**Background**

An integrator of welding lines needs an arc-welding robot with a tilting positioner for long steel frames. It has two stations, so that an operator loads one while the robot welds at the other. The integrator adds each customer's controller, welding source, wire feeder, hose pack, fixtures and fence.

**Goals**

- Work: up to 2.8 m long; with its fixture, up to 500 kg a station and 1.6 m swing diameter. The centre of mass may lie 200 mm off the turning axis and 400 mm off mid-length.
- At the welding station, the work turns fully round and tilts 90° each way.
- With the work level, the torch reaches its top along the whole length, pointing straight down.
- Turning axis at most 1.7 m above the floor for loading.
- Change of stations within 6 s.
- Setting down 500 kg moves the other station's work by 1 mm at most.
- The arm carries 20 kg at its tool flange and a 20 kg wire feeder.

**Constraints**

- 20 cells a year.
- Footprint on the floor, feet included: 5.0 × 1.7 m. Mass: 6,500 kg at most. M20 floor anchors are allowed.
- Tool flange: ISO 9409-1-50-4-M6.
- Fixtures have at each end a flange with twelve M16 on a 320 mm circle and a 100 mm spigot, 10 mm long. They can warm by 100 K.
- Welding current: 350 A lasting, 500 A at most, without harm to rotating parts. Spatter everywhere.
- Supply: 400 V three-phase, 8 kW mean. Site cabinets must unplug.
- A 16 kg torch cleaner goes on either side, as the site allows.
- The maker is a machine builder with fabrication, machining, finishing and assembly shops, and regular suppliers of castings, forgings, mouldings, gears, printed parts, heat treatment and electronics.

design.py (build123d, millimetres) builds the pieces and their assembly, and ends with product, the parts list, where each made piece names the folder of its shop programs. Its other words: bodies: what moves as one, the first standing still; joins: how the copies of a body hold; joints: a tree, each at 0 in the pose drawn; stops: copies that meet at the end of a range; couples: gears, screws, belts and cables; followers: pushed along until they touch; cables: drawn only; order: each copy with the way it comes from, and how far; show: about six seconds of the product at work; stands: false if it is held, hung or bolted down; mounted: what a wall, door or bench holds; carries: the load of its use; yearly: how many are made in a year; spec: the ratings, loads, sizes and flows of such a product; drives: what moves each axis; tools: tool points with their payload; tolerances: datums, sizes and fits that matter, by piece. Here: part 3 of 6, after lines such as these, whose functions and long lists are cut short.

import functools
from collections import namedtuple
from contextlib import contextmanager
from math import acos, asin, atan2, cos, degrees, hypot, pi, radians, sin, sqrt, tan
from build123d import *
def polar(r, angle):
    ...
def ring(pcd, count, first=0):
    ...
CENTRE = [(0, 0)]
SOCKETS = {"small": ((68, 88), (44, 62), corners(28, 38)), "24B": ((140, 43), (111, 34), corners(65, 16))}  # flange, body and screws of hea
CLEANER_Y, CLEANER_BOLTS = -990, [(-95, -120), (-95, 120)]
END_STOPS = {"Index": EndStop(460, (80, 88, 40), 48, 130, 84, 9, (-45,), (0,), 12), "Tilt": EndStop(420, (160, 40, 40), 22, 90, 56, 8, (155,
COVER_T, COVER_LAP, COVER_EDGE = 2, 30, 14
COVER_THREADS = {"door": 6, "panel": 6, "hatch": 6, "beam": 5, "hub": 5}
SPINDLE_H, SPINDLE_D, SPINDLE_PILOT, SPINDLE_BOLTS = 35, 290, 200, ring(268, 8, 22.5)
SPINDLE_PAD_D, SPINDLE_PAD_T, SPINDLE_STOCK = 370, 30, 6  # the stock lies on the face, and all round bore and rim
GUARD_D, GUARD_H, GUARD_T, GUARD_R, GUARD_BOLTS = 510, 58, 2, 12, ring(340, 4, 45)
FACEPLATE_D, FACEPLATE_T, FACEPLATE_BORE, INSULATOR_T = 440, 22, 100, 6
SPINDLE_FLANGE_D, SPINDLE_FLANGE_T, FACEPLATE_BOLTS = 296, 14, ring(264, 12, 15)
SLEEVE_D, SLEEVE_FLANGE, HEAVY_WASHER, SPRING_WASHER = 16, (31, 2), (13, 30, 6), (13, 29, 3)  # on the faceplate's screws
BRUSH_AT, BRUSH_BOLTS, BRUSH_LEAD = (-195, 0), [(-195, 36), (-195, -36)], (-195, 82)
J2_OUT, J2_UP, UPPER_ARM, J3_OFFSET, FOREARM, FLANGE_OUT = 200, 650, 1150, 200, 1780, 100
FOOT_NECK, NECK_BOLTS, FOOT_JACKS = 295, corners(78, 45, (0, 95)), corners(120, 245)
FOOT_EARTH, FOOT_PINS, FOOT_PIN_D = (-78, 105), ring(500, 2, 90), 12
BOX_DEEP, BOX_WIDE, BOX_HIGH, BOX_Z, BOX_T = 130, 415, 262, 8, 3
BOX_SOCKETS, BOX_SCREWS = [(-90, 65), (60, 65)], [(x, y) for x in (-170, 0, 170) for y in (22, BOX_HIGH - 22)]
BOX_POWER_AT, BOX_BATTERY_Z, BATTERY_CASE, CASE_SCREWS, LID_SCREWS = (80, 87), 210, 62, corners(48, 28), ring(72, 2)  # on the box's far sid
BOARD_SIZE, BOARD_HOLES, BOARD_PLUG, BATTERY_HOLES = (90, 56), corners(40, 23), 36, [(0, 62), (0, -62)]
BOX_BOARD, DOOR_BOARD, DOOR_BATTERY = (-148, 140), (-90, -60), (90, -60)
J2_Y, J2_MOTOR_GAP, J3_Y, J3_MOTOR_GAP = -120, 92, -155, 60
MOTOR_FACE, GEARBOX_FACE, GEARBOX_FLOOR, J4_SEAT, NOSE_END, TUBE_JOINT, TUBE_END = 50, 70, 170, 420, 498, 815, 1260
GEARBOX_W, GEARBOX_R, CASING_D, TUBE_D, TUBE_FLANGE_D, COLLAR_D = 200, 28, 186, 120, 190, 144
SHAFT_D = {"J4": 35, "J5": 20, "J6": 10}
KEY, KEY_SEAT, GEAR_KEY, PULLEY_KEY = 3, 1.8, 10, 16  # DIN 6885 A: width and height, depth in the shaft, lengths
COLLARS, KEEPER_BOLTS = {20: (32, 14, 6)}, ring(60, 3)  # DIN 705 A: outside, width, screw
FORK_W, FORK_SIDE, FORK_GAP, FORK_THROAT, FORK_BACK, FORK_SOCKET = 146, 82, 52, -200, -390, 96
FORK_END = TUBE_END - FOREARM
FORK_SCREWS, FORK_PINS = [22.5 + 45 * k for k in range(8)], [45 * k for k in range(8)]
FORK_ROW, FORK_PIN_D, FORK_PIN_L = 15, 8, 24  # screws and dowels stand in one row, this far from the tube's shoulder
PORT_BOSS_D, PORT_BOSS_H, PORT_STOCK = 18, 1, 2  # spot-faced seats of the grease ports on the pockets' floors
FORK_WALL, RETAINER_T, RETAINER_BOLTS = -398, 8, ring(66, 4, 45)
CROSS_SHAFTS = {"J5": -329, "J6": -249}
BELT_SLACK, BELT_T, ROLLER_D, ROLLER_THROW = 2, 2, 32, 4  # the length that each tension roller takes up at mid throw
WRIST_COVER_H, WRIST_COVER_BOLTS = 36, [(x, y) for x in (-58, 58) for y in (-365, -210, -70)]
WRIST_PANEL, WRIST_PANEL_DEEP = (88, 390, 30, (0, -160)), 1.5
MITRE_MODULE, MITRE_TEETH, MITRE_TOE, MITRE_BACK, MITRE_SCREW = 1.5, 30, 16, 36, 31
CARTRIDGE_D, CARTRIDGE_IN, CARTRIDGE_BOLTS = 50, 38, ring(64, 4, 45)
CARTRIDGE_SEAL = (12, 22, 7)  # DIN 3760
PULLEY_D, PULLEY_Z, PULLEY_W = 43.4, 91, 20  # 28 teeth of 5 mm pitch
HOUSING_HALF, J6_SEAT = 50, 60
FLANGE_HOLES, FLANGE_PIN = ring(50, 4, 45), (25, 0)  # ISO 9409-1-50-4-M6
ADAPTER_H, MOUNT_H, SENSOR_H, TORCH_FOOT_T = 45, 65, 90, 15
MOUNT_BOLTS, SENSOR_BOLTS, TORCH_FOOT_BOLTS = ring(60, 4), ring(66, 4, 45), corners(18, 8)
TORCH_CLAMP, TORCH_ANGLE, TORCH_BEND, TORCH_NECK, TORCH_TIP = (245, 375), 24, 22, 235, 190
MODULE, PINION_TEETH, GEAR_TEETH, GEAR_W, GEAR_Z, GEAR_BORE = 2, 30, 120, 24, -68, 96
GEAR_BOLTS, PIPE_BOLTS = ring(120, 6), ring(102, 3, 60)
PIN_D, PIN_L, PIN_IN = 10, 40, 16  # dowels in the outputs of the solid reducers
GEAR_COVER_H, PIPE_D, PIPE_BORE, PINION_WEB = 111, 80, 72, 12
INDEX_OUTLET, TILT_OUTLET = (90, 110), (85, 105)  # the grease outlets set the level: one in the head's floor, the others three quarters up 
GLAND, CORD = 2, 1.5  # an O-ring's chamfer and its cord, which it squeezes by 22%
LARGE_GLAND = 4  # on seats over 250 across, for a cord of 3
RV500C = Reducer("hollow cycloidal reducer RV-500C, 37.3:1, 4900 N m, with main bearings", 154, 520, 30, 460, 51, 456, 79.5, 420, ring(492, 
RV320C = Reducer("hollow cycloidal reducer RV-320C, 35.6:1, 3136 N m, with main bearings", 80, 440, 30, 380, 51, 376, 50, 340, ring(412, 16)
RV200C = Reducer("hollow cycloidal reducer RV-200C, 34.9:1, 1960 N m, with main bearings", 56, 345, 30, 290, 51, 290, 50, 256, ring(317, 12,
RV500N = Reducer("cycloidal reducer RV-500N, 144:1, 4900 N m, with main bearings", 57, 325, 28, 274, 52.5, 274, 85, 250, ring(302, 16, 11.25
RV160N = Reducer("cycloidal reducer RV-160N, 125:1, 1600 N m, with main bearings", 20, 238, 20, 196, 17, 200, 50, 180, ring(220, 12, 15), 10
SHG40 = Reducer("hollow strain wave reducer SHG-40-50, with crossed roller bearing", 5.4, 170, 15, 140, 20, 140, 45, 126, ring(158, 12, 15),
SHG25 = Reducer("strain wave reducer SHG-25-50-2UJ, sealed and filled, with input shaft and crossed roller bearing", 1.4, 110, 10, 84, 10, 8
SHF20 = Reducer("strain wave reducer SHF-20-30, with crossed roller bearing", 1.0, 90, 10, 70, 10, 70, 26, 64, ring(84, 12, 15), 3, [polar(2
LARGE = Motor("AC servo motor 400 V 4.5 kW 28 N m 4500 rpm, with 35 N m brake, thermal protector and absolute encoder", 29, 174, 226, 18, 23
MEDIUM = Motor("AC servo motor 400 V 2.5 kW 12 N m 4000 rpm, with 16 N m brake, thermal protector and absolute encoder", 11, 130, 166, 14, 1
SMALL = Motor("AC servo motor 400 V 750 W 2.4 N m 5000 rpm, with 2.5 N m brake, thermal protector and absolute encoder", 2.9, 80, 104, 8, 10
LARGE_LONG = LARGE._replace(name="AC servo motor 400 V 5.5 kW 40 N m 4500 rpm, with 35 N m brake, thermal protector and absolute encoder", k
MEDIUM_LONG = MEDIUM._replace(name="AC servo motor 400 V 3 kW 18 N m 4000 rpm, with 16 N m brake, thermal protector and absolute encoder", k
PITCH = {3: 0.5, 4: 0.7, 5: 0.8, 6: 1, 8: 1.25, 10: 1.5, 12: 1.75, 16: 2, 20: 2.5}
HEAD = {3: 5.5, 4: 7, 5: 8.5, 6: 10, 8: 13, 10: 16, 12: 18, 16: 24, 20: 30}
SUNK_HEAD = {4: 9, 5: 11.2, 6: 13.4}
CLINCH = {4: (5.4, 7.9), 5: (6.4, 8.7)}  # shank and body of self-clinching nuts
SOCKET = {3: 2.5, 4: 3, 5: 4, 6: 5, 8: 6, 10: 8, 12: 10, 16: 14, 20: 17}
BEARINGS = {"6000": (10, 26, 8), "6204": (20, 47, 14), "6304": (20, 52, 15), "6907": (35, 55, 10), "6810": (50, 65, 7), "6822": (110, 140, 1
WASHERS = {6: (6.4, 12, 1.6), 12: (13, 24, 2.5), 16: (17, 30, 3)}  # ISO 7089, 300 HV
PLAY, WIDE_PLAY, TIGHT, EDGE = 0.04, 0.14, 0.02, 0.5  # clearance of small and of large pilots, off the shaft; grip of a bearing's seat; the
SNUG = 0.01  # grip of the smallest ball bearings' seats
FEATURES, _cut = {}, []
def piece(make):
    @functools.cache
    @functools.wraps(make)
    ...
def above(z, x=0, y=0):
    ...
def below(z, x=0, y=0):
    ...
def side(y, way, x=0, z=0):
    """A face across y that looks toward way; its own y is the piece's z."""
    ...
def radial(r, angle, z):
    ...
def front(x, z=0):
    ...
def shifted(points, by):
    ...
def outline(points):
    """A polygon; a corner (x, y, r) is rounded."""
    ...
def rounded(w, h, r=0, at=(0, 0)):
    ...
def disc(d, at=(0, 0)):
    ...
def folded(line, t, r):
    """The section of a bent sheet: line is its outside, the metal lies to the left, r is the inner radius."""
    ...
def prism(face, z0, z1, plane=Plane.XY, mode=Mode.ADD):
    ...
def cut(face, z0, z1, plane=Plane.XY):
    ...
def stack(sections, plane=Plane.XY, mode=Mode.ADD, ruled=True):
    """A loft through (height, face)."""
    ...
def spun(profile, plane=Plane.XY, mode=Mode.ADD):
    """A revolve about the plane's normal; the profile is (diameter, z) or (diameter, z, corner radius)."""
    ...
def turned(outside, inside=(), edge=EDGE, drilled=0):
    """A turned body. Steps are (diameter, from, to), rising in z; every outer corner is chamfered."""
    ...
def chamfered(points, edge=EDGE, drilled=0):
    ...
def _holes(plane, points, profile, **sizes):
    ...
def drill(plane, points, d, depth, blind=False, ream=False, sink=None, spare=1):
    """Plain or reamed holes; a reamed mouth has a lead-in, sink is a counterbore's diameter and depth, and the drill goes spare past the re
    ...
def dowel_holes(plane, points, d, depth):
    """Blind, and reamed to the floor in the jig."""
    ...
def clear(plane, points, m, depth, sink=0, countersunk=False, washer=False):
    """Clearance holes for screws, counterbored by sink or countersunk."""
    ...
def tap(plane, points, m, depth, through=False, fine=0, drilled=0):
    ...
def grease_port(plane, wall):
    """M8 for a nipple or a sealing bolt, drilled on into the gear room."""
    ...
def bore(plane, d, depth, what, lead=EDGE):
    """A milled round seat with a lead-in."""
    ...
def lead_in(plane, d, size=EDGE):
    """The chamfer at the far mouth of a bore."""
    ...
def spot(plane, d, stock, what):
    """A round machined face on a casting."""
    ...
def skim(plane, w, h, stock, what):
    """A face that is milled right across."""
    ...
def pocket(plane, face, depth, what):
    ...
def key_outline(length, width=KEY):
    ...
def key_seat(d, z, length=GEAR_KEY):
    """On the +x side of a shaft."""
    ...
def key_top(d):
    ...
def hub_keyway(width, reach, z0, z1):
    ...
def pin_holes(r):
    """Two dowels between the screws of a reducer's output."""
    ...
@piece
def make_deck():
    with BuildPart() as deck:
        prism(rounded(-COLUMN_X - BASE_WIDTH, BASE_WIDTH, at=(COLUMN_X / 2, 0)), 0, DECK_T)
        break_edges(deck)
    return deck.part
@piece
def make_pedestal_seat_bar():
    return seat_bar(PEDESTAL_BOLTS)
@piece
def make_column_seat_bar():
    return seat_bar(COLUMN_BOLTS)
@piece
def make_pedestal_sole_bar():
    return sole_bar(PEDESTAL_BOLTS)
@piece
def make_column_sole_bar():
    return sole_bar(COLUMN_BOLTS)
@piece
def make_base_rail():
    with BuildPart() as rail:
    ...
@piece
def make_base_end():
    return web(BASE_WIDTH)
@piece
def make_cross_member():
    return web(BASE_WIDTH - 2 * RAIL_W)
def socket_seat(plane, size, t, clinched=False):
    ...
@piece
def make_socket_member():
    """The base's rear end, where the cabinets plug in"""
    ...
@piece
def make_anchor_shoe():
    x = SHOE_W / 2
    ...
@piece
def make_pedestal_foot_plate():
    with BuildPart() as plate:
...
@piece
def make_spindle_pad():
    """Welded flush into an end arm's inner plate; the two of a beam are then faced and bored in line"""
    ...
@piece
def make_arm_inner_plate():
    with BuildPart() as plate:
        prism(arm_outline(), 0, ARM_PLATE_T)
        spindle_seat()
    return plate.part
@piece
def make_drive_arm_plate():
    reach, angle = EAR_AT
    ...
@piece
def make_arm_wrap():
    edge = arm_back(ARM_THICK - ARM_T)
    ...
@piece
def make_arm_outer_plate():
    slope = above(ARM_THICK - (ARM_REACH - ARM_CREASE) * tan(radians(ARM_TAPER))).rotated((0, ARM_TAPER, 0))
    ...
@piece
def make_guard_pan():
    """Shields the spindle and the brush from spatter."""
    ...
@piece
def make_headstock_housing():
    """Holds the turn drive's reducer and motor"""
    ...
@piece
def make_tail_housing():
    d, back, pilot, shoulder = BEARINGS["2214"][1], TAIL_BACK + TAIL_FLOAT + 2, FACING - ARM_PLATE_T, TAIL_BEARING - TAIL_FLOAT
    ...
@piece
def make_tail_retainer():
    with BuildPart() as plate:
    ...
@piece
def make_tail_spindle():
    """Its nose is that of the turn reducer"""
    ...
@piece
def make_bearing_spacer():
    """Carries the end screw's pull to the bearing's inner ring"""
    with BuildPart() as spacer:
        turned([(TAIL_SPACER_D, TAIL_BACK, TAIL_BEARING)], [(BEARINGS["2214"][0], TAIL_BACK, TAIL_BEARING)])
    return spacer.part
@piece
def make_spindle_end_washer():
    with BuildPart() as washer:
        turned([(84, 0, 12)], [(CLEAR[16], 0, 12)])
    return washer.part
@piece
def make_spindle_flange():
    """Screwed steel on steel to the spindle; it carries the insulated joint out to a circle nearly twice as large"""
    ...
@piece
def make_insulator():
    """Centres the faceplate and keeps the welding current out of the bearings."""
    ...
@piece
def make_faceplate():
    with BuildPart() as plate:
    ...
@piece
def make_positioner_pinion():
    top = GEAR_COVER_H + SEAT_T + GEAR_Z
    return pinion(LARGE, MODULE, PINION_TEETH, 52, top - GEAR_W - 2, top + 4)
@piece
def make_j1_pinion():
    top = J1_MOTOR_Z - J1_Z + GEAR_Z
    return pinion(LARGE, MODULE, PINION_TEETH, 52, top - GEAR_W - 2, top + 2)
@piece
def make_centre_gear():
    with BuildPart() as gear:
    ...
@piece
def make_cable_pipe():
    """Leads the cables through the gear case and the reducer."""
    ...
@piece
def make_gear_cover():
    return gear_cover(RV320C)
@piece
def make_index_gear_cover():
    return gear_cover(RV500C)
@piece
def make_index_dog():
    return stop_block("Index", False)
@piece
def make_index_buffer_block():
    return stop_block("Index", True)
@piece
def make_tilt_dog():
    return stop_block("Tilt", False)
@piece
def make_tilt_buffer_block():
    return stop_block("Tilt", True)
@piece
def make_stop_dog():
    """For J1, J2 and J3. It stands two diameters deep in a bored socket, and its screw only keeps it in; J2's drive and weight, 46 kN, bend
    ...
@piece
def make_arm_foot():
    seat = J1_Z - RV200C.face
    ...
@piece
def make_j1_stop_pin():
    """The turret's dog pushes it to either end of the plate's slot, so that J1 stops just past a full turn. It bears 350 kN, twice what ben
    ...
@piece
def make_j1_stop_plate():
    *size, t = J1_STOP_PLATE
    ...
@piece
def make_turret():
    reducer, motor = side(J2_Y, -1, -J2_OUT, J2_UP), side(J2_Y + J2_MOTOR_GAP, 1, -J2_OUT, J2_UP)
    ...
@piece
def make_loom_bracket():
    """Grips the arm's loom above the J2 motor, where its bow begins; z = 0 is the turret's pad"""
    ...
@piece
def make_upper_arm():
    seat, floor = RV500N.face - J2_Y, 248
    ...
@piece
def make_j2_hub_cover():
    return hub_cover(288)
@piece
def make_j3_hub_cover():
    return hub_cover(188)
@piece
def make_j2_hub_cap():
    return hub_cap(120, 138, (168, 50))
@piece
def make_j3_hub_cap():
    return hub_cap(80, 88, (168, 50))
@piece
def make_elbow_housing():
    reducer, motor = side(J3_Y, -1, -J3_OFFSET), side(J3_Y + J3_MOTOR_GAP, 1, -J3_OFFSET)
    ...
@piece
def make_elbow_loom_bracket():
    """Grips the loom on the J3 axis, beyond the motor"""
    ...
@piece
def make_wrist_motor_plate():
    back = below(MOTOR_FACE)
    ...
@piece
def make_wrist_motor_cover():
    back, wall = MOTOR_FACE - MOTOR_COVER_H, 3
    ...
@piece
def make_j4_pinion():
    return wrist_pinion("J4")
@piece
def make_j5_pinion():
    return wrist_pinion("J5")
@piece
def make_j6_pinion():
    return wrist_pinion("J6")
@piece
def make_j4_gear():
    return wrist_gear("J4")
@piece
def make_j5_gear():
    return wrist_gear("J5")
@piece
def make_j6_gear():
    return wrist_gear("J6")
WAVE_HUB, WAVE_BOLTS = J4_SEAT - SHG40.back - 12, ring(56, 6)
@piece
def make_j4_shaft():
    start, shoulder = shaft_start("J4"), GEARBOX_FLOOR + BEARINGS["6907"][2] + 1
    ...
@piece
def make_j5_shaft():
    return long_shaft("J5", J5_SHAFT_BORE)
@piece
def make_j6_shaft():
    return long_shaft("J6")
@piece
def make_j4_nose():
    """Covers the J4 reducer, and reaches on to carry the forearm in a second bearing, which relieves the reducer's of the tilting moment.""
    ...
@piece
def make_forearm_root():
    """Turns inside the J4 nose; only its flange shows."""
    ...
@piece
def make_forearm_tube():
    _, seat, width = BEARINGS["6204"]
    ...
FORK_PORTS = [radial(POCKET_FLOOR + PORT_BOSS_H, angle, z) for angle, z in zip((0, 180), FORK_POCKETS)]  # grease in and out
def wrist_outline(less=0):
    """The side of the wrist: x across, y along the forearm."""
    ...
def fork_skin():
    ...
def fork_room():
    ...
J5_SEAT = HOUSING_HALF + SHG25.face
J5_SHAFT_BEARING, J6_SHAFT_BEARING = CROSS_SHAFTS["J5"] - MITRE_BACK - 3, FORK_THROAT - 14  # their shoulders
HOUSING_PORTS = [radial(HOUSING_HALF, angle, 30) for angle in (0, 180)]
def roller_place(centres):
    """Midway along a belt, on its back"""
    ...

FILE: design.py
@piece
def make_wrist_fork():
    with BuildPart() as fork:
        add(fork_skin())
        add(fork_room(), mode=Mode.SUBTRACT)
        for way, z in zip((1, -1), CROSS_SHAFTS.values()):
            pocket(side(way * (FORK_SIDE + 33), way), rounded(FORK_W + 30, 480, 11, (0, FORK_BACK + 240)), 33, "cover face")
            tap(side(way * FORK_SIDE, way), WRIST_COVER_BOLTS, 5, 12)
            tap(side(way * FORK_SIDE, way, 0, ROLLER_THROW), [roller_place(-z)], 6, 15)
            bore(side(way * FORK_SIDE, way, 0, z), CARTRIDGE_D, 70, "cartridge seat", lead=GLAND)
            for at in [z] + [0] * (way < 0):
                tap(side(way * FORK_SIDE, way, 0, at), CARTRIDGE_BOLTS, 4, 12)
        reducer = side(J5_SEAT - SHG25.flange, 1)
        bore(side(FORK_SIDE, 1), SHG25.d + 2, FORK_SIDE - reducer.origin.Y, "room for the J5 reducer's flange")
        bore(reducer, SHG25.body, 17, "J5 reducer seat")
        tap(reducer, SHG25.holes, SHG25.m, 8)
        bore(side(-FORK_GAP, 1), CARTRIDGE_D, 31, "trunnion seat, in line with the reducer")
        lead_in(side(-FORK_SIDE, -1), CARTRIDGE_D, GLAND)
        spot(below(FORK_END), TUBE_D + 6, 6, "tube face")
        bore(below(FORK_END), FORK_SOCKET, 30, "tube socket")
        bore(below(FORK_WALL), BEARINGS["6304"][1] - TIGHT, J5_SHAFT_BEARING - FORK_WALL, "J5 shaft bearing seat")
        tap(below(FORK_WALL), RETAINER_BOLTS, 5, 14)
        for port in FORK_PORTS:
            spot(port, PORT_BOSS_D + 8, PORT_STOCK, "seat of the grease port")
            grease_port(port, 12 + PORT_BOSS_H)
        bore(below(J5_SHAFT_BEARING), 48, 8, "way for the mitre gears", lead=0)
        bore(above(FORK_THROAT), BEARINGS["6000"][1] - SNUG, FORK_THROAT - J6_SHAFT_BEARING, "J6 shaft bearing seat")
        drill(above(J6_SHAFT_BEARING), CENTRE, 20, 9)
        for angle in FORK_SCREWS:
            clear(radial((TUBE_D + 1) / 2, angle, FORK_END + FORK_ROW), CENTRE, 6, 14, countersunk=True)
        for angle in FORK_PINS:
            drill(radial((TUBE_D + 1) / 2, angle, FORK_END + FORK_ROW), CENTRE, FORK_PIN_D, 14, ream=True)
    return fork.part


RETAINER_BACK = FORK_WALL - 1 - RETAINER_T


@piece
def make_bearing_retainer():
    """Clamps the J5 shaft's front bearing against its shoulder, from which both mitre gears take their mounting distance"""
    _, d, w = BEARINGS["6304"]
    with BuildPart() as retainer:
        turned([(78, RETAINER_BACK, FORK_WALL - 1), (d - WIDE_PLAY, FORK_WALL - 1, J5_SHAFT_BEARING - w)], [(d - 8, RETAINER_BACK, J5_SHAFT_BEARING - w)])
        clear(below(RETAINER_BACK), RETAINER_BOLTS, 5, RETAINER_T)
    return retainer.part


@piece
def make_wrist_cover():
    """Over each belt; z = 0 is its joint face."""
    x = FORK_W / 2 - 7
    bosses = [p for y in (-210, -70) for p in ((x, y - 22, 9), (x - 20, y - 10, 9), (x - 20, y + 10, 9), (x, y + 22, 9))]
    wall = [(x - 20, FORK_BACK + 8, 9), (x - 20, -355, 9), (x, -343, 9), *bosses, (x, x, x - 1)]
    with BuildPart() as lid:
        prism(wrist_outline(), 0, WRIST_COVER_H)
        fillet(lid.edges().group_by(Axis.Z)[-1], 12)
        pocket(below(0), outline([(u, -v, r) for u, v, r in wall] + [(-u, -v, r) for u, v, r in wall[::-1]]), WRIST_COVER_H - 5, "room for the belt")
        pocket(above(WRIST_COVER_H), rounded(*WRIST_PANEL), WRIST_PANEL_DEEP, "sunk panel")
        clear(above(WRIST_COVER_H), WRIST_COVER_BOLTS, 5, WRIST_COVER_H, sink=6)
    return lid.part


@piece
def make_wrist_housing():
    """Tilts between the fork's cheeks and carries the J6 reducer."""
    half, (_, seat, width) = HOUSING_HALF, BEARINGS["6810"]
    with BuildPart() as housing:
        with BuildSketch(side(0, -1)):
            Circle(half)
            Rectangle(2 * half, J6_SEAT, align=(Align.CENTER, Align.MIN))
        extrude(amount=half, both=True)
        bore(side(-half, -1), seat - TIGHT, width, "trunnion bearing seat")
        bore(side(width - half, -1), 60, 2 * half - 12 - width, "gear room", lead=0)
        bore(side(half - 12, -1), SHG25.pilot, 12, "J5 reducer pilot, in line with the trunnion")
        lead_in(side(half, 1), SHG25.pilot)
        clear(side(half, 1), SHG25.out_holes, SHG25.out_m, 12)
        bore(above(J6_SEAT), SHF20.spigot, SHF20.back + 1, "J6 reducer seat", lead=GLAND)
        bore(above(J6_SEAT - SHF20.back - 1), CARTRIDGE_D, 35, "way for the mitre gear", lead=0)
        tap(above(J6_SEAT), SHF20.holes, SHF20.m, 7)
        for port in HOUSING_PORTS:
            grease_port(port, half - CARTRIDGE_D / 2)
    return housing.part


CARTRIDGE_OUT = FORK_SIDE + 6
SEAL_SEAT = CARTRIDGE_IN + BEARINGS["6000"][2] + 2 + CARTRIDGE_SEAL[2]  # the shoulder behind the shaft seal


@piece
def make_bearing_cartridge():
    _, d, w = BEARINGS["6000"]
    with BuildPart() as sleeve:
        turned([(CARTRIDGE_D - 0.01, CARTRIDGE_IN, FORK_SIDE), (78, FORK_SIDE, CARTRIDGE_OUT)],
               [(d - SNUG, CARTRIDGE_IN, CARTRIDGE_IN + w), (CARTRIDGE_SEAL[1], CARTRIDGE_IN + w, SEAL_SEAT), (CARTRIDGE_SEAL[1] - 2, SEAL_SEAT, CARTRIDGE_OUT - w), (d - SNUG, CARTRIDGE_OUT - w, CARTRIDGE_OUT)])
        clear(above(CARTRIDGE_OUT), CARTRIDGE_BOLTS, 4, CARTRIDGE_OUT - FORK_SIDE, countersunk=True)
    return sleeve.part


@piece
def make_cross_shaft():
    d, _, w = BEARINGS["6000"]
    with BuildPart() as shaft:
        turned([(d, MITRE_TOE, CARTRIDGE_IN + w), (CARTRIDGE_SEAL[0], CARTRIDGE_IN + w, CARTRIDGE_OUT - w), (d, CARTRIDGE_OUT - w, PULLEY_Z + PULLEY_W)])
        key_seat(d, MITRE_SCREW)
        key_seat(d, PULLEY_Z + PULLEY_W / 2, PULLEY_KEY)
    return shaft.part


@piece
def make_tool_flange():
    """ISO 9409-1-50-4-M6: 63 across, 31.5 pilot, four M6 and a 6 mm pin hole on a circle of 50."""
    face = J6_SEAT + SHF20.face
    with BuildPart() as flange:
        turned([(63, face, FLANGE_OUT)], [(SHF20.pilot, face, FLANGE_OUT - 6), (31.5, FLANGE_OUT - 6, FLANGE_OUT)])
        tap(above(FLANGE_OUT), FLANGE_HOLES, 6, FLANGE_OUT - face, through=True)
        drill(above(FLANGE_OUT), [FLANGE_PIN], 6, FLANGE_OUT - face, ream=True)
        clear(above(FLANGE_OUT), SHF20.out_holes, SHF20.out_m, FLANGE_OUT - face, sink=6)
    return flange.part


# ================================================================ Torch holder: z runs along J6 from the wrist centre
MOUNT_Z = FLANGE_OUT + ADAPTER_H
SENSOR_Z = MOUNT_Z + MOUNT_H
TORCH_FOOT_Z = SENSOR_Z + SENSOR_H
CLAMP_D, CLAMP_L, CLAMP_FLAT, TORCH_D, CLAMP_SCREWS = 78, 56, 35, 46, [(30, 14), (30, -14)]


@piece
def make_torch_insulator():
    with BuildPart() as adapter:
        turned([(31.5 - PLAY, FLANGE_OUT - 5, FLANGE_OUT), (100, FLANGE_OUT, MOUNT_Z)], [(16, FLANGE_OUT - 5, MOUNT_Z - 5), (30, MOUNT_Z - 5, MOUNT_Z)], edge=1)
        clear(above(MOUNT_Z), FLANGE_HOLES, 6, ADAPTER_H, sink=26, washer=True)
        tap(above(MOUNT_Z), MOUNT_BOLTS, 6, 21)
        drill(below(FLANGE_OUT), [FLANGE_PIN], 6.1, 10, blind=True)
    return adapter.part


@piece
def make_torch_mount():
    with BuildPart() as mount:
        turned([(30 - PLAY, MOUNT_Z - 4, MOUNT_Z), (78, MOUNT_Z, SENSOR_Z)], [(20, MOUNT_Z - 4, SENSOR_Z - 30), (40, SENSOR_Z - 30, SENSOR_Z)], edge=1)
        clear(above(SENSOR_Z), MOUNT_BOLTS, 6, MOUNT_H, sink=MOUNT_H - 12)
        tap(above(SENSOR_Z), SENSOR_BOLTS, 5, 12)
    return mount.part


@piece
def make_torch_bracket_foot():
    top = TORCH_FOOT_Z + TORCH_FOOT_T
    with BuildPart() as foot:
        turned([(58, TORCH_FOOT_Z, top)], edge=1)
        clear(above(top), TORCH_FOOT_BOLTS, 5, TORCH_FOOT_T)
    return foot.part


@piece
def make_torch_bracket():
    """x is the way out from the J6 axis, y runs along it."""
    foot, width = TORCH_FOOT_Z + TORCH_FOOT_T, 26
    pad = shifted([polar(-CLAMP_FLAT, TORCH_ANGLE)], TORCH_CLAMP)[0]
    ends = shifted([polar(s * 17, TORCH_ANGLE + 90) for s in (-1, 1)], pad)
    with BuildPart() as bracket:
        prism(outline([(-22, foot), (140, foot, 170), *ends, (130, foot + width, 140), (-22, foot + width, 12)]), -10, 10)
    return bracket.part


@piece
def make_torch_clamp():
    with BuildPart() as clamp:
        turned([(CLAMP_D, -CLAMP_L / 2, CLAMP_L / 2)], [(TORCH_D, -CLAMP_L / 2, CLAMP_L / 2)], edge=1)
        skim(radial(CLAMP_FLAT, 0, 0), CLAMP_L + 2, 36, 4, "flat for the bracket")
        pocket(side(CLAMP_D / 2, 1), rounded(24, 80, 9, (36, 0)), CLAMP_D / 2 - 10, "ledge for the screw heads")
        clear(side(10, 1), CLAMP_SCREWS, 6, 9)
        cut(rounded(CLAMP_D / 2, 2, at=(-CLAMP_D / 4 - 1, 0)), -CLAMP_L, CLAMP_L)
        tap(side(-1, 1), CLAMP_SCREWS, 6, 12)
    return clamp.part


# ================================================================ Connector box: x = 0 is the foot's face
BOX_HALF = BOX_WIDE / 2 - BOX_T - 0.5
BOX_POWER = Plane((BOX_POWER_AT[0], BOX_HALF + BOX_T, BOX_POWER_AT[1]), (0, 0, 1), (0, 1, 0))
BOX_BATTERY = side(BOX_HALF + BOX_T, 1, (BOX_DEEP - BOX_T) / 2, BOX_BATTERY_Z)


@piece
def make_connector_box():
    deep, half, lip = BOX_DEEP - BOX_T, BOX_HALF, 32
    with BuildPart() as box:
        prism(folded([(deep, BOX_HIGH - lip), (deep, BOX_HIGH), (0, BOX_HIGH), (0, 0), (deep, 0), (deep, lip)], BOX_T, BOX_T + 1), -half, half, side(0, -1))
        cut(rounded(20, 8, at=(deep, -half)), 0, BOX_HIGH)  # room for the cover's bend
        wall = front(BOX_T, -BOX_Z)
        cut(disc(PIPE_BORE, (0, 95)), -BOX_T, 0, wall)
        clear(wall, [*NECK_BOLTS, FOOT_EARTH], 8, BOX_T)
        drill(wall, shifted(BOARD_HOLES, BOX_BOARD), 4.2, BOX_T)
        for y, x in BOX_SOCKETS:
            socket_seat(above(BOX_HIGH, x, y), "small", BOX_T, clinched=True)
        drill(front(deep), BOX_SCREWS, CLINCH[5][0], BOX_T)
    return box.part


@piece
def make_connector_box_side():
    """Welded to the box, so that the cover carries nothing. The power socket and the battery case sit in it"""
    deep = BOX_DEEP - BOX_T
    with BuildPart() as wall:
        prism(rounded(deep - 1, BOX_HIGH - 1, 2 * BOX_T + 1, (-deep / 2, BOX_HIGH / 2)), 0, BOX_T, side(BOX_HALF, 1))
        socket_seat(BOX_POWER, "24B", BOX_T, clinched=True)
        cut(rounded(BATTERY_CASE + 1, BATTERY_CASE + 1, 8), -BOX_T, 0, BOX_BATTERY)
        drill(BOX_BATTERY, CASE_SCREWS, CLINCH[4][0], BOX_T)
    return wall.part


@piece
def make_connector_box_cover():
    half = BOX_WIDE / 2
    with BuildPart() as lid:
        prism(folded([(0, -half), (BOX_DEEP, -half), (BOX_DEEP, half)], BOX_T, BOX_T + 1), 0, BOX_HIGH)
        clear(front(BOX_DEEP), BOX_SCREWS, 5, BOX_T)
    return lid.part


@piece
def make_battery_board():
    """Fuses the backup battery and shares it among the encoders; the cells are changed with the controller on"""
    with BuildPart() as board:
        prism(rounded(*BOARD_SIZE), 0, 1.6)
        with Locations(BOARD_HOLES):
            Hole(3.2 / 2)
    return board.part


# ================================================================ Bought units
# Motors and reducers have their series' flanges, outer diameters, masses and ratings, and the RV-C units and the RV-500N their lengths (101, 101, 130.5 and 137.5); the other lengths, bolt circles and input ends are estimates
def unit(make):
    """Like piece, for a family of sizes."""
    @functools.cache
    @functools.wraps(make)
    def once(*size):
        _cut.clear()
        part = make(*size)
        FEATURES[(make.__name__, *size)] = list(_cut)
        return part
    return once


REDUCERS = {"RV-500C": RV500C, "RV-320C": RV320C, "RV-200C": RV200C, "RV-500N": RV500N, "RV-160N": RV160N, "SHG-40": SHG40, "SHG-25": SHG25, "SHF-20": SHF20}
MOTORS = {"5.5 kW": LARGE_LONG, "4.5 kW": LARGE, "3 kW": MEDIUM_LONG, "2.5 kW": MEDIUM, "750 W": SMALL}
GAP = 0.05  # between the fixed and the turning part of a unit


@unit
def make_reducer_case(size):
    r = REDUCERS[size]
    with BuildPart() as case:
        turned([(r.spigot - (WIDE_PLAY if r.spigot > 100 else PLAY), -r.back, 0), (r.d, 0, r.flange), (r.body - PLAY, r.flange, r.face - 4)],
               [(r.out, -r.back, 2), (r.out - 8, 2, 8), (r.out, 8, r.face - 4)])
        clear(above(r.flange), r.holes, r.m, r.flange)
    return case.part


def input_top(r):
    return -15 if r.hub > PIPE_D else 8


@unit
def make_reducer_output(size):
    r = REDUCERS[size]
    end, hub, top = r.face + (6 if r.pilot > 40 else 4), r.hub + 2 * GAP, input_top(r) + GAP
    through = [(PIPE_D + 4, top), (PIPE_D + 4, -10), (100, -10), (100, end)] if r.hub > PIPE_D else [(30, top), (30, end)] if r is SHG40 else [(0, top), (0, end)]
    inside = [(hub, -r.back), (hub, 3 - r.back - GAP), (hub + 8, 3 - r.back - GAP), (hub + 8, 7 - r.back + GAP), (hub, 7 - r.back + GAP), (hub, top), *through]
    d = r.out - 2 * GAP
    with BuildPart() as output:
        spun([(d, -r.back), (d, 2 - GAP), (d - 8, 2 - GAP), (d - 8, 8 + GAP), (d, 8 + GAP), (d, r.face), (r.pilot - PLAY, r.face), (r.pilot - PLAY, end - EDGE), (r.pilot - 1, end), *inside[::-1]])
        tap(above(r.face), r.out_holes, r.out_m, 2 * r.out_m + 2 * (r is RV160N))
        if r in (RV500N, RV160N):
            dowel_holes(above(r.face), pin_holes(r), PIN_D, PIN_IN + 1)
        if r is RV500C:  # its gear room is open to the output face through the crankshafts' bores; one is drawn, as a plain hole
            drill(above(r.face), [INDEX_OUTLET], 20, r.face + r.back)
    return output.part


def keyway(motor, z0, z1, play=0, mode=Mode.ADD):
    reach = motor.shaft / 2 + 2.5 + 10 * play
    prism(rounded(reach, motor.key - 0.02 * (not play), at=(reach / 2, 0)), z0, z1, mode=mode)


@unit
def make_reducer_input(size):
    r = REDUCERS[size]
    back, top = -r.back, input_top(r)
    held = lambda z: [(r.hub, z, back + 3), (r.hub + 8, back + 3, back + 7), (r.hub, back + 7, top)]
    with BuildPart() as shaft:
        if r.hub > PIPE_D:
            turned([(GEAR_BORE - PLAY, GEAR_Z - 8, GEAR_Z), (140, GEAR_Z, back - 2), *held(back - 2)], [(PIPE_D + 4, GEAR_Z - 8, top)])
            tap(below(GEAR_Z), GEAR_BOLTS, 8, back - 2 - GEAR_Z, through=True)
        elif r is SHG40:
            face = WAVE_HUB - J4_SEAT
            turned([(68, face, back - 2), *held(back - 2)], [(32, face, face + 5), (26, face + 5, top)])
            tap(below(face), WAVE_BOLTS, 4, 10, through=True)
        elif r in (SHG25, SHF20):
            end, screw = (J5_SEAT - PULLEY_Z - PULLEY_W, J5_SEAT - PULLEY_Z - PULLEY_W / 2) if r is SHG25 else (MITRE_TOE - J6_SEAT, MITRE_SCREW - J6_SEAT)
            turned([(SHAFT_D["J6"], end, back - 2), *held(back - 2)])
            key_seat(SHAFT_D["J6"], screw, PULLEY_KEY if r is SHG25 else GEAR_KEY)
        else:
            motor, gap = (LARGE_LONG, J2_MOTOR_GAP) if r is RV500N else (MEDIUM, J3_MOTOR_GAP)
            turned(held(6 - gap))
            cut(disc(motor.shaft), 6 - gap, motor.shaft_l + 1 - gap)
            keyway(motor, 6 - gap, motor.shaft_l - gap, PLAY, Mode.SUBTRACT)
    return shaft.part


def motor_plugs(m):
    """Where the power and the encoder cable meet their plugs."""
    if m is SMALL:
        return [(m.cap_d / 2 + 9, y, -m.length - 15) for y in (-9, 9)]
    return [(m.square / 2 + 24, 0, 30 - m.length), (m.cap_d / 2 + 24, 0, -m.length - m.cap / 2)]


def stack_end(m):
    """Where the stack ends, and the brake begins."""
    return -0.7 * (m.length - m.added) - m.added


@unit
def make_motor_stator(size):
    m = MOTORS[size]
    shaft = m.shaft + 5 + 2 * GAP
    with BuildPart() as stator:
        prism(rounded(m.square, m.square), -m.length, 0)
        prism(disc(m.across), -m.length, 0, mode=Mode.INTERSECT)
        for angle in range(45, 360, 90):  # flutes for the screws
            cut(rounded(60, HEAD[m.m] + 5, HEAD[m.m] / 2, (m.pcd / 2 + 28 - HEAD[m.m] / 2, 0)), -m.length, -m.flange, Plane.XY.rotated((0, 0, angle)))
        spun([(0, -m.length - m.cap), (m.cap_d - 4, -m.length - m.cap, 6), (m.cap_d, -m.length), (0, -m.length)])
        turned([(m.pilot - PLAY, -2, 5)])
        for (x, y, z), d in zip(motor_plugs(m), (14, 12) if m is SMALL else (34, 24)):
            prism(disc(d, (y, z)), 0, x, front(0))
        spun([(0, 15 - m.length), (shaft, 15 - m.length), (shaft, stack_end(m) - GAP), (m.rotor_d + 1, stack_end(m) - GAP), (m.rotor_d + 1, GAP - 1.5 * m.flange), (shaft, GAP - 1.5 * m.flange), (shaft, 5), (0, 5)], mode=Mode.SUBTRACT)
        clear(above(0), ring(m.pcd, 4, 45), m.m, m.flange)
    return stator.part


@unit
def make_motor_rotor(size):
    m = MOTORS[size]
    with BuildPart() as rotor:
        turned([(m.shaft + 5, 16 - m.length, stack_end(m)), (m.rotor_d, stack_end(m), -1.5 * m.flange), (m.shaft + 5, -1.5 * m.flange, 4), (m.shaft - 0.02, 4, m.shaft_l)])
        keyway(m, 9, m.shaft_l - 6)
        tap(above(m.shaft_l), CENTRE, m.end_m, 20)
    return rotor.part


@unit
def make_screw(standard, m, length):
    """ISO 4762 cap, ISO 7380 button, ISO 10642 countersunk and ISO 4026 set screws."""
    tip = [(0, -length), (0.8 * m, -length), (m, 0.1 * m - length)]
    head, top, key = {
        "ISO4762": lambda: ([(m, 0), (HEAD[m], 0), (HEAD[m], 0.9 * m), (HEAD[m] - 0.2 * m, m)], m, SOCKET[m]),
        "ISO7380": lambda: ([(m, 0), (1.75 * m, 0), (1.75 * m, 0.1 * m), (1.4 * m, 0.35 * m), (0.85 * m, 0.55 * m)], 0.55 * m, SOCKET[m] - 1),
        "ISO10642": lambda: ([(m, (m - SUNK_HEAD[m]) / 2), (SUNK_HEAD[m], 0)], 0, 0.6 * m),
        "ISO4026": lambda: ([(m, 0)], 0, m / 2)}[standard]()
    with BuildPart() as screw:
        spun([*tip, *head, (0, top)])
        cut(outline(ring(key / cos(pi / 6), 6)), top - 0.45 * m, top)
    return screw.part


@unit
def make_ring(inner, outer, width):
    """Needle bearings, seals, washers, standoffs and dowels."""
    with BuildPart() as part:
        turned([(outer, 0, width)], [(inner, 0, width)] if inner else (), edge=min(EDGE, (outer - inner) / 8))
    return part.part


def make_bearing_ring(size, which):
    inner, outer, width = BEARINGS[size]
    return _bearing_ring(inner, outer, width, which)


@functools.cache
def _bearing_ring(inner, outer, width, which):
    race, rib, gap = inner + 0.3 * (outer - inner), 0.12 * (outer - inner), 0.02 * (which == "outer")
    track = [(race + 2 * gap, 0), (race + 2 * gap, width / 3 - gap), (race + rib + 2 * gap, width / 3 - gap), (race + rib + 2 * gap, 2 * width / 3 + gap), (race + 2 * gap, 2 * width / 3 + gap), (race + 2 * gap, width)]
    d, way = (inner, 1) if which == "inner" else (outer, -1)
    with BuildPart() as part:
        spun([*track, (d + 0.6 * way, width), (d, width - 0.3), (d, 0.3), (d + 0.6 * way, 0)])
    return part.part


@unit
def make_o_ring(inner, cord):
    with BuildPart() as part:
        Torus((inner + cord) / 2, cord / 2)
    return part.part

@unit
def make_key(length):
    with BuildPart() as key:
        prism(key_outline(length - 0.1, KEY - 0.01), 0, KEY)
    return key.part


@unit
def make_mitre_gear(bore_d):
    """The cones' apex is the origin; one tooth points along +x."""
    r = MITRE_MODULE * MITRE_TEETH / 2
    flank = [(-1.25, 1.02), (-0.5, 0.88), (0, 0.72), (0.5, 0.52), (1, 0.28)]  # height and half thickness, in modules
    section = []
    for k in range(MITRE_TEETH):
        for s, (h, half) in [(-1, p) for p in flank] + [(1, p) for p in flank[::-1]]:
            rise = h * MITRE_MODULE / sqrt(2)
            section.append(polar((r + rise) / (r - rise), 360 * k / MITRE_TEETH + s * degrees(half * MITRE_MODULE / (r + rise))))
    with BuildPart() as gear:
        stack([(z, outline([(x * z, y * z) for x, y in section])) for z in (MITRE_TOE, r + 4)])
        spun([(0, MITRE_TOE), (4 * r - 2 * MITRE_TOE, MITRE_TOE), (2 * r - 8, r + 4), (0, r + 4)], mode=Mode.INTERSECT)
        prism(disc(34), r + 4, MITRE_BACK)
        cut(disc(bore_d + 0.02), 0, MITRE_BACK)
        hub_keyway(KEY, key_top(bore_d) + 0.2, 0, MITRE_BACK)
        tap(radial(17, 0, MITRE_SCREW), CENTRE, 5, 17 - bore_d / 2 + 1, through=True)
    return gear.part


@unit
def make_pulley():
    z, w = PULLEY_Z, PULLEY_W
    with BuildPart() as pulley:
        turned([(PULLEY_D + 7, z, z + 2), (PULLEY_D, z + 2, z + w - 2), (PULLEY_D + 7, z + w - 2, z + w)], [(SHAFT_D["J6"] + 0.02, z, z + w)])
        hub_keyway(KEY, key_top(SHAFT_D["J6"]) + 0.2, z, z + w)
        tap(radial(PULLEY_D / 2, 0, z + w / 2), CENTRE, 5, PULLEY_D / 2 - 4, through=True)
    return pulley.part


def belt_line(centres, t):
    """Round both pulleys and past the roller, t out from the toothed side."""
    (x, y), r, roller = roller_place(centres), PULLEY_D / 2 + t, ROLLER_D / 2 + BELT_T - t
    slant = degrees(asin((r + roller) / hypot(x, y)) - atan2(x, -y))
    first, last = polar(r, -slant), shifted([polar(r, slant)], (0, -centres))[0]
    dent = shifted([polar(-roller, a) for a in (-slant, 0, slant)], (x, y))
    with BuildSketch() as sketch:
        with BuildLine():
            ThreePointArc((-r, 0), (0, r), first)
            Line(first, dent[0])
            ThreePointArc(dent)
            Line(dent[2], last)
            ThreePointArc(last, (0, -centres - r), (-r, -centres))
            Line((-r, -centres), (-r, 0))
        make_face()
    return sketch.face()


@unit
def make_belt(centres):
    """The teeth of belts and pulleys are left off"""
    with BuildPart() as belt:
        prism(belt_line(centres, BELT_T), PULLEY_Z + 2.5, PULLEY_Z + PULLEY_W - 2.5)
        cut(belt_line(centres, 0), PULLEY_Z, PULLEY_Z + PULLEY_W)
    return belt.part


ROLLER_H = PULLEY_Z + PULLEY_W - 1 - FORK_SIDE


@unit
def make_tension_roller():
    """The roller and its eccentric hub are drawn as one"""
    with BuildPart() as roller:
        turned([(22, 0, ROLLER_H - 18), (ROLLER_D, ROLLER_H - 18, ROLLER_H)])
        prism(outline(ring(24 / cos(radians(30)), 6)), 2, 8)
        clear(above(ROLLER_H), [(0, ROLLER_THROW)], 6, ROLLER_H, sink=6)
    return roller.part


@unit
def make_collar(bore_d):
    d, w, m = COLLARS[bore_d]
    with BuildPart() as collar:
        turned([(d, 0, w)], [(bore_d + 0.02, 0, w)])
        tap(radial(d / 2, 0, w / 2), CENTRE, m, m + 1, through=True)
    return collar.part


@unit
def make_clinch_nut(m):
    shank, body = CLINCH[m]
    with BuildPart() as nut:
        spun([(m, -0.9), (shank, -0.9), (shank, 0), (body, 0), (body, 2), (m, 2)])
    return nut.part


@unit
def make_earth_stud():
    with BuildPart() as stud:
        turned([(8, -11, 20)])
        for z in (0, 9):
            prism(outline(ring(15, 6)), z, z + 6)
    return stud.part


@unit
def make_air_union():
    with BuildPart() as union:
        turned([(16, -22, 12)])
        prism(outline(ring(22, 6)), 0, 8)
        Hole(6 / 2)
    return union.part


@unit
def make_buffer(axis):
    """The cellular polyurethane and its 10 mm steel plate are drawn as one"""
    stop = END_STOPS[axis]
    with BuildPart() as buffer:
        prism(disc(stop.block[0]) if axis == "Index" else rounded(stop.block[0], stop.block[1] - 4, 6), 0, stop.length)
        fillet(buffer.edges().group_by(Axis.Z)[-1], 4)
        tap(below(0), [(x, 0) for x in stop.screws], stop.m, 18)
    return buffer.part


@unit
def make_grommet(hole, bore_d):
    with BuildPart() as grommet:
        turned([(1.025 * hole, -9, 0), (hole + 12, 0, 4)], [(bore_d, -9, 4)] if bore_d else (), edge=1)
    return grommet.part


@unit
def make_grease_nipple():
    with BuildPart() as nipple:
        spun([(0, -5.5), (8, -5.5), (8, 3), (4.5, 4), (4.5, 6), (6.5, 7.5), (4, 10), (0, 10)])
        prism(outline(ring(10.4, 6)), 0, 3)
    return nipple.part


@unit
def make_lock_nut(flats, height):
    with BuildPart() as nut:
        prism(outline(ring(flats / cos(radians(30)), 6)), 0, height)
        Hole(12 / 2)
    return nut.part


@unit
def make_bolt_sleeve():
    """z = 0 is the spindle flange's back."""
    d, t = SLEEVE_FLANGE
    with BuildPart() as sleeve:
        turned([(SLEEVE_D - 0.2, 1 - SPINDLE_FLANGE_T - INSULATOR_T, 0), (d, 0, t)], [(12.4, 1 - SPINDLE_FLANGE_T - INSULATOR_T, t)], edge=0.3)
    return sleeve.part


@unit
def make_cup(inner, outer, height, top):
    """An insulating cap; z = 0 is the closed end."""
    with BuildPart() as cup:
        spun(chamfered([(outer, -height), (outer, 0), (0, 0), (0, -top), (inner, -top), (inner, -height)], 0.3))
    return cup.part


BRUSH_H = SPINDLE_H + RV160N.face + SPINDLE_FLANGE_T + INSULATOR_T - GUARD_T - SPINDLE_STOCK
BRUSH_FOOT, BRUSH_TRAVEL = BRUSH_H - 50, 7


@unit
def make_brush_holder():
    with BuildPart() as holder:
        prism(rounded(44, 92, 8), 0, 8)
        prism(rounded(44, 52, 4), 8, BRUSH_H - 12)
        cut(rounded(36.2, 44.2), BRUSH_FOOT - BRUSH_TRAVEL, BRUSH_FOOT + 3 + BRUSH_TRAVEL)
        cut(rounded(32.2, 40.2), BRUSH_FOOT, BRUSH_H)
        clear(above(8), shifted(BRUSH_BOLTS, (-BRUSH_AT[0], 0)), 6, 8)
    return holder.part


@unit
def make_earth_brush():
    with BuildPart() as brush:
        prism(rounded(36, 44), BRUSH_FOOT, BRUSH_FOOT + 3)
        prism(rounded(32, 40), BRUSH_FOOT, BRUSH_H)
    return brush.part


@unit
def make_socket(size):
    flange, (w, h), holes = SOCKETS[size]
    with BuildPart() as socket:
        prism(rounded(*flange, 5), 0, 4)
        prism(rounded(w, h, 4), -40, 0)
        cut(rounded(w - 6, h - 6, 3), -16, 4)
        clear(above(4), holes, 4, 4)
    return socket.part


@unit
def make_battery_holder():
    with BuildPart() as holder:
        prism(rounded(60, 136, 5), 0, 3)
        prism(rounded(60, 110, 5), 3, 30)
        clear(above(3), BATTERY_HOLES, 3, 3)
    return holder.part


CASE_FLANGE_T, CASE_LID_T = 9, 4


@unit
def make_battery_case():
    """Closed toward the box. It is drawn as one with its four cells, which lie end on under the lid"""
    with BuildPart() as case:
        prism(rounded(112, 76, 6), 0, CASE_FLANGE_T)
        prism(rounded(BATTERY_CASE, BATTERY_CASE, 8), -56, 0)
        clear(above(CASE_FLANGE_T), CASE_SCREWS, 4, CASE_FLANGE_T)
        tap(above(CASE_FLANGE_T), LID_SCREWS, 4, CASE_FLANGE_T, through=True)
    return case.part


@unit
def make_battery_lid():
    with BuildPart() as lid:
        prism(rounded(84, 70, 8), 0, CASE_LID_T)
        clear(above(CASE_LID_T), LID_SCREWS, 4, CASE_LID_T)
    return lid.part


@unit
def make_collision_switch():
    with BuildPart() as switch:
        spun([(0, -4), (40 - PLAY, -4), (40 - PLAY, 0), (92, 0, 4), (92, 56, 8), (54, 70), (54, SENSOR_H), (0, SENSOR_H)])
        _holes(above(SENSOR_H), SENSOR_BOLTS, [(10, 0), (10, 30 - SENSOR_H), (5.5, 30 - SENSOR_H), (5.5, -SENSOR_H), (0, -SENSOR_H)])
        tap(above(SENSOR_H), TORCH_FOOT_BOLTS, 5, 12)
    return switch.part


TORCH_NOZZLE = Plane((0, 0, TORCH_NECK), z_dir=(sin(radians(TORCH_BEND)), 0, cos(radians(TORCH_BEND))))


@unit
def make_torch():
    with BuildPart() as torch:
        spun([(0, -315), (TORCH_D - 2, -315, 5), (TORCH_D - 0.5, -34), (TORCH_D - 0.02, -30), (TORCH_D - 0.02, 96), (26, 108), (0, 108)])
        with BuildLine() as neck:
            FilletPolyline((0, 0, 100), TORCH_NOZZLE.origin, TORCH_NOZZLE.offset(100).origin, radius=120)
        sweep(above(100) * disc(23), neck.wire())
        spun([(0, 90), (28, 90), (28, TORCH_TIP - 25), (21, TORCH_TIP), (16, TORCH_TIP), (16, TORCH_TIP - 15), (6, TORCH_TIP - 15), (4, TORCH_TIP), (0, TORCH_TIP)], TORCH_NOZZLE)
    return torch.part


@unit
def make_torch_cleaner():
    """Reamer, clamp, sprayer, wire cutter and drip tray; z = 0 is the shelf."""
    with BuildPart() as cleaner:
        prism(rounded(180, 320, 5, (-30, 0)), 0, 10)
        prism(rounded(118, 130, 14, (1, -8)), 10, 232)  # valve case
        prism(rounded(104, 96, 5, (4, 108)), 10, 264)  # sprayer and its bottle
        prism(rounded(70, 20, 0, (0, 60)), 10, 220)
        prism(rounded(206, 122, 4, (-43, -217)), 2, 44)  # drip tray
        prism(rounded(88, 112, 4, (-102, -222)), -64, 2)
        cut(rounded(84, 100, 4, (-96, -217)), 20, 44)
        prism(rounded(52, 62, 6, (-8, -232)), 44, 280)  # slide with the air motor
        prism(rounded(30, 150, 0, (-20, -140)), 10, 280)
        prism(disc(48, (-226, 166)), -92, -30, front(0))
        prism(rounded(120, 150, 6, (0, -150)), 262, 322)  # clamp
        prism(rounded(104, 196, 6, (-70, -166)), 268, 392)  # wire cutter
        prism(rounded(84, 90, 6, (14, -190)), 322, 366)
        cut(disc(44, (-50, -160)), 340, 392)
        clear(above(10), CLEANER_BOLTS, 10, 10)
    return cleaner.part


# ================================================================ Parts list
GREY, DARK, YELLOW, BLACK = "#c4c5c6 paint", "#1f1f21 paint", "#dcd02c paint", "#19191b paint"
STEEL, SHEET, GEAR_STEEL, ALLOY, CAST_ALLOY = "structural steel S355", "mild steel S235", "case-hardening steel 16MnCr5", "aluminium 6061-T6", "aluminium A356"
MADE = [
    (STEEL, GREY, "Deck, Base rail, Base end, Cross member, Socket member, Pedestal foot plate, Gusset, Pedestal top plate, Column foot plate, Column top plate, Head floor, Head roof, Head lug, "
                  "Hub plate, Beam back, Beam front, Inner diaphragm, Outer diaphragm, Arm diaphragm, Beam end, Arm pad, Arm inner plate, Drive arm plate, "
                  "Pedestal seat bar, Column seat bar, Pedestal sole bar, Column sole bar, Column rib, Column cross rib, Head rib, Head cross rib, Tilt seat, Spindle pad, Index dog, Index buffer block, Tilt dog, Tilt buffer block"),
    (SHEET, GREY, "Anchor shoe, Pedestal shell, Column front shell, Column rear shell, Head shell, Beam edge strip, Arm wrap, Arm outer plate, Column door, Battery door, Column panel, Head hatch, Beam cover, Hub cover"),
    (SHEET, GREY, "Pedestal backing bar, Column backing bar, Head backing bar"),
    (STEEL, "#55565a paint", "Seat ring"),
    (STEEL, DARK, "Bracket plate, Bracket tube, Bracket cap, Cleaner shelf"),
    ("steel DC01", DARK, "Guard pan"),
    ("steel C45", "nickel", "Faceplate"),  # bare metal, for the brush and the fixture
    ("steel C45", "blackened steel", "Headstock housing, Tail housing, Tail spindle, Bearing spacer, Spindle end washer, Spindle flange, Stop dog, Cable pipe, Tool flange, Bearing cartridge, Bearing retainer"),
    (STEEL, "blackened steel", "Tail retainer"),
    (STEEL, YELLOW, "J1 stop plate"),
    ("alloy steel 42CrMo4", "blackened steel", "J1 stop pin"),
    (SHEET, YELLOW, "Loom bracket, J2 hub cap, J3 hub cap"),
    (SHEET, DARK, "Elbow loom bracket"),
    (GEAR_STEEL, "steel", "Positioner pinion, J1 pinion, Centre gear, J4 pinion, J5 pinion, J6 pinion, J4 gear, J5 gear, J6 gear"),
    ("alloy steel 42CrMo4", "steel", "J4 shaft, Cross shaft"),
    ("hardened shaft steel", "steel", "J5 shaft, J6 shaft"),
    ("ductile iron", YELLOW, "Arm foot, Turret"),
    (CAST_ALLOY, YELLOW, "Upper arm, Elbow housing, J4 nose, Forearm root, Forearm tube, Wrist fork"),
    (CAST_ALLOY, "aluminium", "Gear cover, Index gear cover"),
    (ALLOY, YELLOW, "Wrist motor plate, Wrist cover, Wrist housing, Torch mount, Torch bracket foot, Torch bracket, Torch clamp"),
    ("steel DC01", YELLOW, "Connector box, Connector box side, Connector box cover, J2 hub cover, J3 hub cover"),
    ("phenolic laminate", "#2b2320 plastic", "Insulator, Torch insulator"),
    ("PA12", "black plastic", "Wrist motor cover"),
    ("FR4", "green plastic", "Battery board"),
]
PIECES = {name: {"folder": name.lower().replace(" ", "_"), "material": material, "finish": finish} for material, finish, names in MADE for name in names.split(", ")}
BOUGHT = {}


def bought(name, sold_as, make, *size, **more):
    PIECES[name], BOUGHT[name] = {"bought": sold_as, **more}, (make, size)
    return name


def tapped_holes(make, size):
    make(*size)
    return [{"male": False, "d": f["tap"], "pitch": PITCH[f["tap"]], "from": f["plane"].from_local_coords(p), "to": f["plane"].from_local_coords((*p, -f["thread"]))}
            for f in FEATURES.get((make.__name__, *size), ()) if f.get("tap") for p in f["points"]]


# ================================================================ Places, bodies, joins and order of assembly
PLACES, BODIES, JOINS, ORDER, JOINTS, COUPLES, DRIVES, PLUGS = {}, {"frame": []}, [], [], [], [], [], {}
STOPS, FOLLOWERS = [], []
_steps = [ORDER]
FLIP, UP, DOWN = Rot(180, 0, 0), (0, 0, 1), (0, 0, -1)


def point(frame, *xyz):
    return [round(v, 3) for v in (frame * Pos(*xyz)).position]


def way(frame, *xyz):
    return [round(v, 6) for v in (frame * Pos(*xyz)).position - frame.position]


def copy(name, body, at):
    PLACES.setdefault(name, []).append(at)
    BODIES.setdefault(body, []).append(f"{name}-{len(PLACES[name])}")
    return BODIES[body][-1]


def step(copies, frame, come=UP, travel=100):
    _steps[-1].append({"put": list(copies), "from": way(frame, *come), "travel": travel})


def by_way_of(frame, *moves):
    """The last step comes round a corner: these moves follow its own, from its place outward."""
    last = _steps[-1][-1]
    travel = last.pop("travel")
    last["path"] = [[v * travel for v in last.pop("from")], *(way(frame, *move) for move in moves)]


def put(name, body, at, come=UP, travel=100, **joins):
    """One copy, which comes from that side of its own frame, and is joined (weld=, press=) to copies that are there."""
    new = copy(name, body, at)
    step([new], at, come, travel)
    JOINS.extend([new, other, kind] for kind, others in joins.items() for other in others)
    return new


@contextmanager
def aside(name):
    _steps.append([])
    yield
    ORDER.append({"group": name, "steps": _steps.pop()})


def fit(name, frame, come=UP, travel=300):
    step(["@" + name], frame, come, travel)


def screws(m, length, body, frame, points=CENTRE, standard="ISO4762", painted=False, travel=20, locked=False):
    kind = {"ISO4762": "Cap", "ISO7380": "Button", "ISO10642": "Countersunk", "ISO4026": "Set"}[standard]
    more = {"finish": painted} if painted else {}
    name = bought(f"{kind} screw M{m}x{length}" + " painted" * bool(painted) + " with thread lock" * (locked or kind in ("Set", "Button") and m < 8), f"{standard} M{m}x{length}", make_screw, standard, m, length, **more)
    new = [copy(name, body, frame * Pos(*p)) for p in points]
    step(new, frame, UP, length + travel)
    return new


def hinge(name, on, moves, frame, axis=UP, span=None, **more):
    JOINTS.append({"name": name, "type": "hinge", "on": on, "moves": moves, "at": point(frame, 0, 0, 0), "axis": way(frame, *axis), **({"range": list(span)} if span else {}), **more})


def slide(name, on, moves, frame, axis, reach, ends, sunk=0, **more):
    """It runs so far each way, and stands sunk below its middle; ends are the two pairs of copies that meet."""
    span = [sunk - reach, sunk + reach]
    JOINTS.append({"name": name, "type": "slide", "on": on, "moves": moves, "at": point(frame, 0, 0, 0), "axis": way(frame, *axis), "range": span, **more})
    STOPS.extend({"joint": name, "at": at, "between": list(pair)} for at, pair in zip(span, ends))


def washers(m, body, frame, points):
    """Gives the frame of the screw heads."""
    name = bought(f"Washer M{m}", f"ISO7089 M{m}", make_ring, *WASHERS[m])
    step([copy(name, body, frame * Pos(*p)) for p in points], frame)
    return frame * Pos(0, 0, WASHERS[m][2])


def dowels(d, length, body, frame, points, seat):
    name = bought(f"Dowel {d}x{length}", f"ISO2338 {d}x{length}", make_ring, 0, d, length)
    return [put(name, body, frame * Pos(*p), travel=30, press=[seat]) for p in points]


def output_dowels(r, body, frame, seat, length=PIN_L):
    return dowels(PIN_D, length, body, frame * Pos(0, 0, r.face - PIN_IN), pin_holes(r), seat)


def couple(follows, drive, between, ratio=None, **more):
    COUPLES.append({"follows": follows, "drive": drive, "between": list(between), **({"ratio": ratio} if ratio else {}), **more})


def bearing(size, frame, shaft, housing, come=UP, travel=60):
    """shaft and housing are (body, copy); a copy that comes later is None."""
    rings = [copy(bought(f"Bearing {size} {which} ring", "self-aligning " * (size == "2214") + f"ball bearing {size}-2RS " + "x".join(map(str, BEARINGS[size])), make_bearing_ring, size, which, finish="steel", material="steel"), body, frame)
             for which, (body, _) in (("inner", shaft), ("outer", housing))]
    step(rings, frame, come, travel)
    JOINS.extend([r, seat, "press"] for r, (_, seat) in zip(rings, (shaft, housing)) if seat)
    return rings


def reducer(size, case, output, shaft, come=UP, travel=150):
    """Case, output and input, each as (body, frame)."""
    r = REDUCERS[size]
    shares = (0.225, 0.76, 0.015) if r is RV500C else (0.3, 0.675, 0.025)  # of its mass
    parts = [copy(bought(f"{size} reducer {part}", r.name, make, size, finish=YELLOW if size[-1] in "EN" else "blackened steel", material="steel", grams=round(1000 * r.kg * share)), *where)
             for (part, make, where), share in zip((("case", make_reducer_case, case), ("output", make_reducer_output, output), ("input", make_reducer_input, shaft)), shares)]
    step(parts, case[1], come, travel)
    return parts


def dowelled_reducer(axis, size, case, output, shaft, length=PIN_L):
    """Its dowels are pressed in on the bench, with the output's back on the anvil; then it goes into its seat."""
    with aside(axis + " reducer"):
        parts = reducer(size, case, output, shaft)
        output_dowels(REDUCERS[size], *output, parts[1], length)
    fit(axis + " reducer", case[1], travel=150)
    return parts


def motor(axis, size, body, frame, turn=0):
    m = MOTORS[size]
    parts = [copy(bought(f"{size} servo motor {part}", m.name, make, size, finish=finish, material="steel", grams=round(1000 * m.kg * share)), *where)
             for part, make, finish, share, where in (("stator", make_motor_stator, BLACK, 0.7, (body, frame)), ("rotor", make_motor_rotor, "steel", 0.3, (axis + " rotor", frame * Rot(0, 0, turn))))]
    step(parts, frame, DOWN, 80)
    hinge(axis + " rotor", body, axis + " rotor", frame)
    PLUGS[axis] = (body, frame, m)
    return parts


def motor_screws(size, body, frame, length):
    m = MOTORS[size]
    screws(m.m, length, body, frame * below(-m.flange).location, ring(m.pcd, 4, 45), travel=m.length + m.cap)


def o_ring(d, body, mouth, come=UP):
    """In the chamfer of a seat's mouth."""
    gland = LARGE_GLAND if d > 250 else GLAND
    cord = CORD * gland / GLAND
    put(bought(f"O-ring {d:.0f}x{cord:g} NBR", f"ORING {d:.0f}x{cord:g}", make_o_ring, round(d), cord), body, mouth * Pos(0, 0, -0.3 * gland), come)


def geared_motor(axis, size, body, frame, name, count, reach, length, inside=lambda: None):
    """A motor with its pinion, whose end is reach from the flange; it is turned half a tooth to mesh."""
    m, rotor = MOTORS[size], frame * Rot(0, 0, 180 / count)
    with aside(axis + " motor"):
        parts = motor(axis, size, body, frame, 180 / count)
        gear = put(name, axis + " rotor", rotor)
        screws(m.end_m, 25, axis + " rotor", rotor * Pos(0, 0, m.shaft_l + PINION_WEB), travel=reach, locked=True)
    o_ring(m.pilot, body, frame * FLIP)
    inside()
    fit(axis + " motor", frame, DOWN, reach + 90)
    inside()
    motor_screws(size, body, frame, length)
    inside()
    return parts, gear


def drive(axis, parts, rated, peak, speed, **more):
    DRIVES.append({"joint": axis, "by": parts, "rated": rated, "peak": peak, "speed": speed, "brake": True, **more})


def hollow_reducer(axis, size, case, output, ratio):
    """The reducer with its centre gear and the pipe's seal, built aside."""
    frame, gear_body = case[1], axis + " centre gear"
    with aside(axis + " reducer"):
        parts = reducer(size, case, output, (gear_body, frame))
        put(bought("Shaft seal 80x100x10", "radial shaft seal 80x100x10 NBR", make_ring, 79.8, 100, 10, finish="black rubber", material="rubber NBR"), output[0], frame * Pos(0, 0, -10), press=[parts[1]])
        gear = put("Centre gear", gear_body, frame, DOWN)
        screws(8, 25, gear_body, frame * below(GEAR_Z - GEAR_W + 10).location, GEAR_BOLTS, locked=True)
    hinge(gear_body, case[0], gear_body, frame)
    couple(gear_body, axis, (parts[2], parts[1]), ratio, unit=True)
    return gear


def cable_grip(body, mouth, seat):
    name = bought("Cable grip", f"split cable grommet with a tie that grips the loom, for a {PIPE_BORE} mm hole, EPDM", make_grommet, PIPE_BORE, 60, finish="black rubber", material="rubber EPDM")
    put(name, body, mouth, travel=30, press=[seat])


def cable_pipe(body, frame):
    o_ring(PIPE_D, body, frame * FLIP)
    pipe, mouth = put("Cable pipe", body, frame, DOWN, 180), frame * below(-6).location
    screws(5, 16, body, mouth, PIPE_BOLTS)
    cable_grip(body, mouth, pipe)


def male(m, pitch, start, end):
    return [{"male": True, "d": m, "pitch": pitch, "from": [0, 0, start], "to": [0, 0, end]}]


def sealing_bolt(body, frame):
    put(bought("Sealing bolt M8x10 with thread sealant", "ISO4762 M8x10", make_screw, "ISO4762", 8, 10, finish=YELLOW), body, frame, travel=30)


def grease_ports(body, frame, inlet, outlet):
    put(bought("Grease nipple", "grease nipple DIN 71412 A M8", make_grease_nipple, finish="zinc steel", material="steel", threads=male(8, PITCH[8], 0, -5.5)), body, frame * inlet.location, travel=30)
    sealing_bolt(body, frame * outlet.location)


def clinch_nuts(m, sheet, frame, points):
    """On the far side of the connector box's sheet."""
    nuts = [copy(bought(f"Clinch nut M{m}", f"CLINCH M{m}", make_clinch_nut, m), "frame", frame * Pos(*p, -BOX_T) * FLIP) for p in points]
    step(nuts, frame, DOWN, 20)
    JOINS.extend([nut, sheet, "press"] for nut in nuts)


def earth_stud(frame):
    put(bought("Earth stud", "earth stud M8 with toothed washer and nut", make_earth_stud, finish="brass", material="brass", threads=male(8, PITCH[8], 0, -11)), "frame", frame, travel=40)

def access_cover(name, kind, body, frame):
    put(name, body, frame, travel=30)
    screws(COVER_THREADS[kind], 10, body, frame * Pos(0, 0, COVER_T), cover_screws(kind), "ISO7380")


def socket(name, size, inserts, finish, frame):
    put(bought(name, f"keyed heavy-duty modular socket, {size}, with {inserts}", make_socket, size, finish=finish, material="aluminium", grams=260), "frame", frame, travel=50)
    screws(4, 10, "frame", frame * Pos(0, 0, 4), SOCKETS[size][2], "ISO7380")
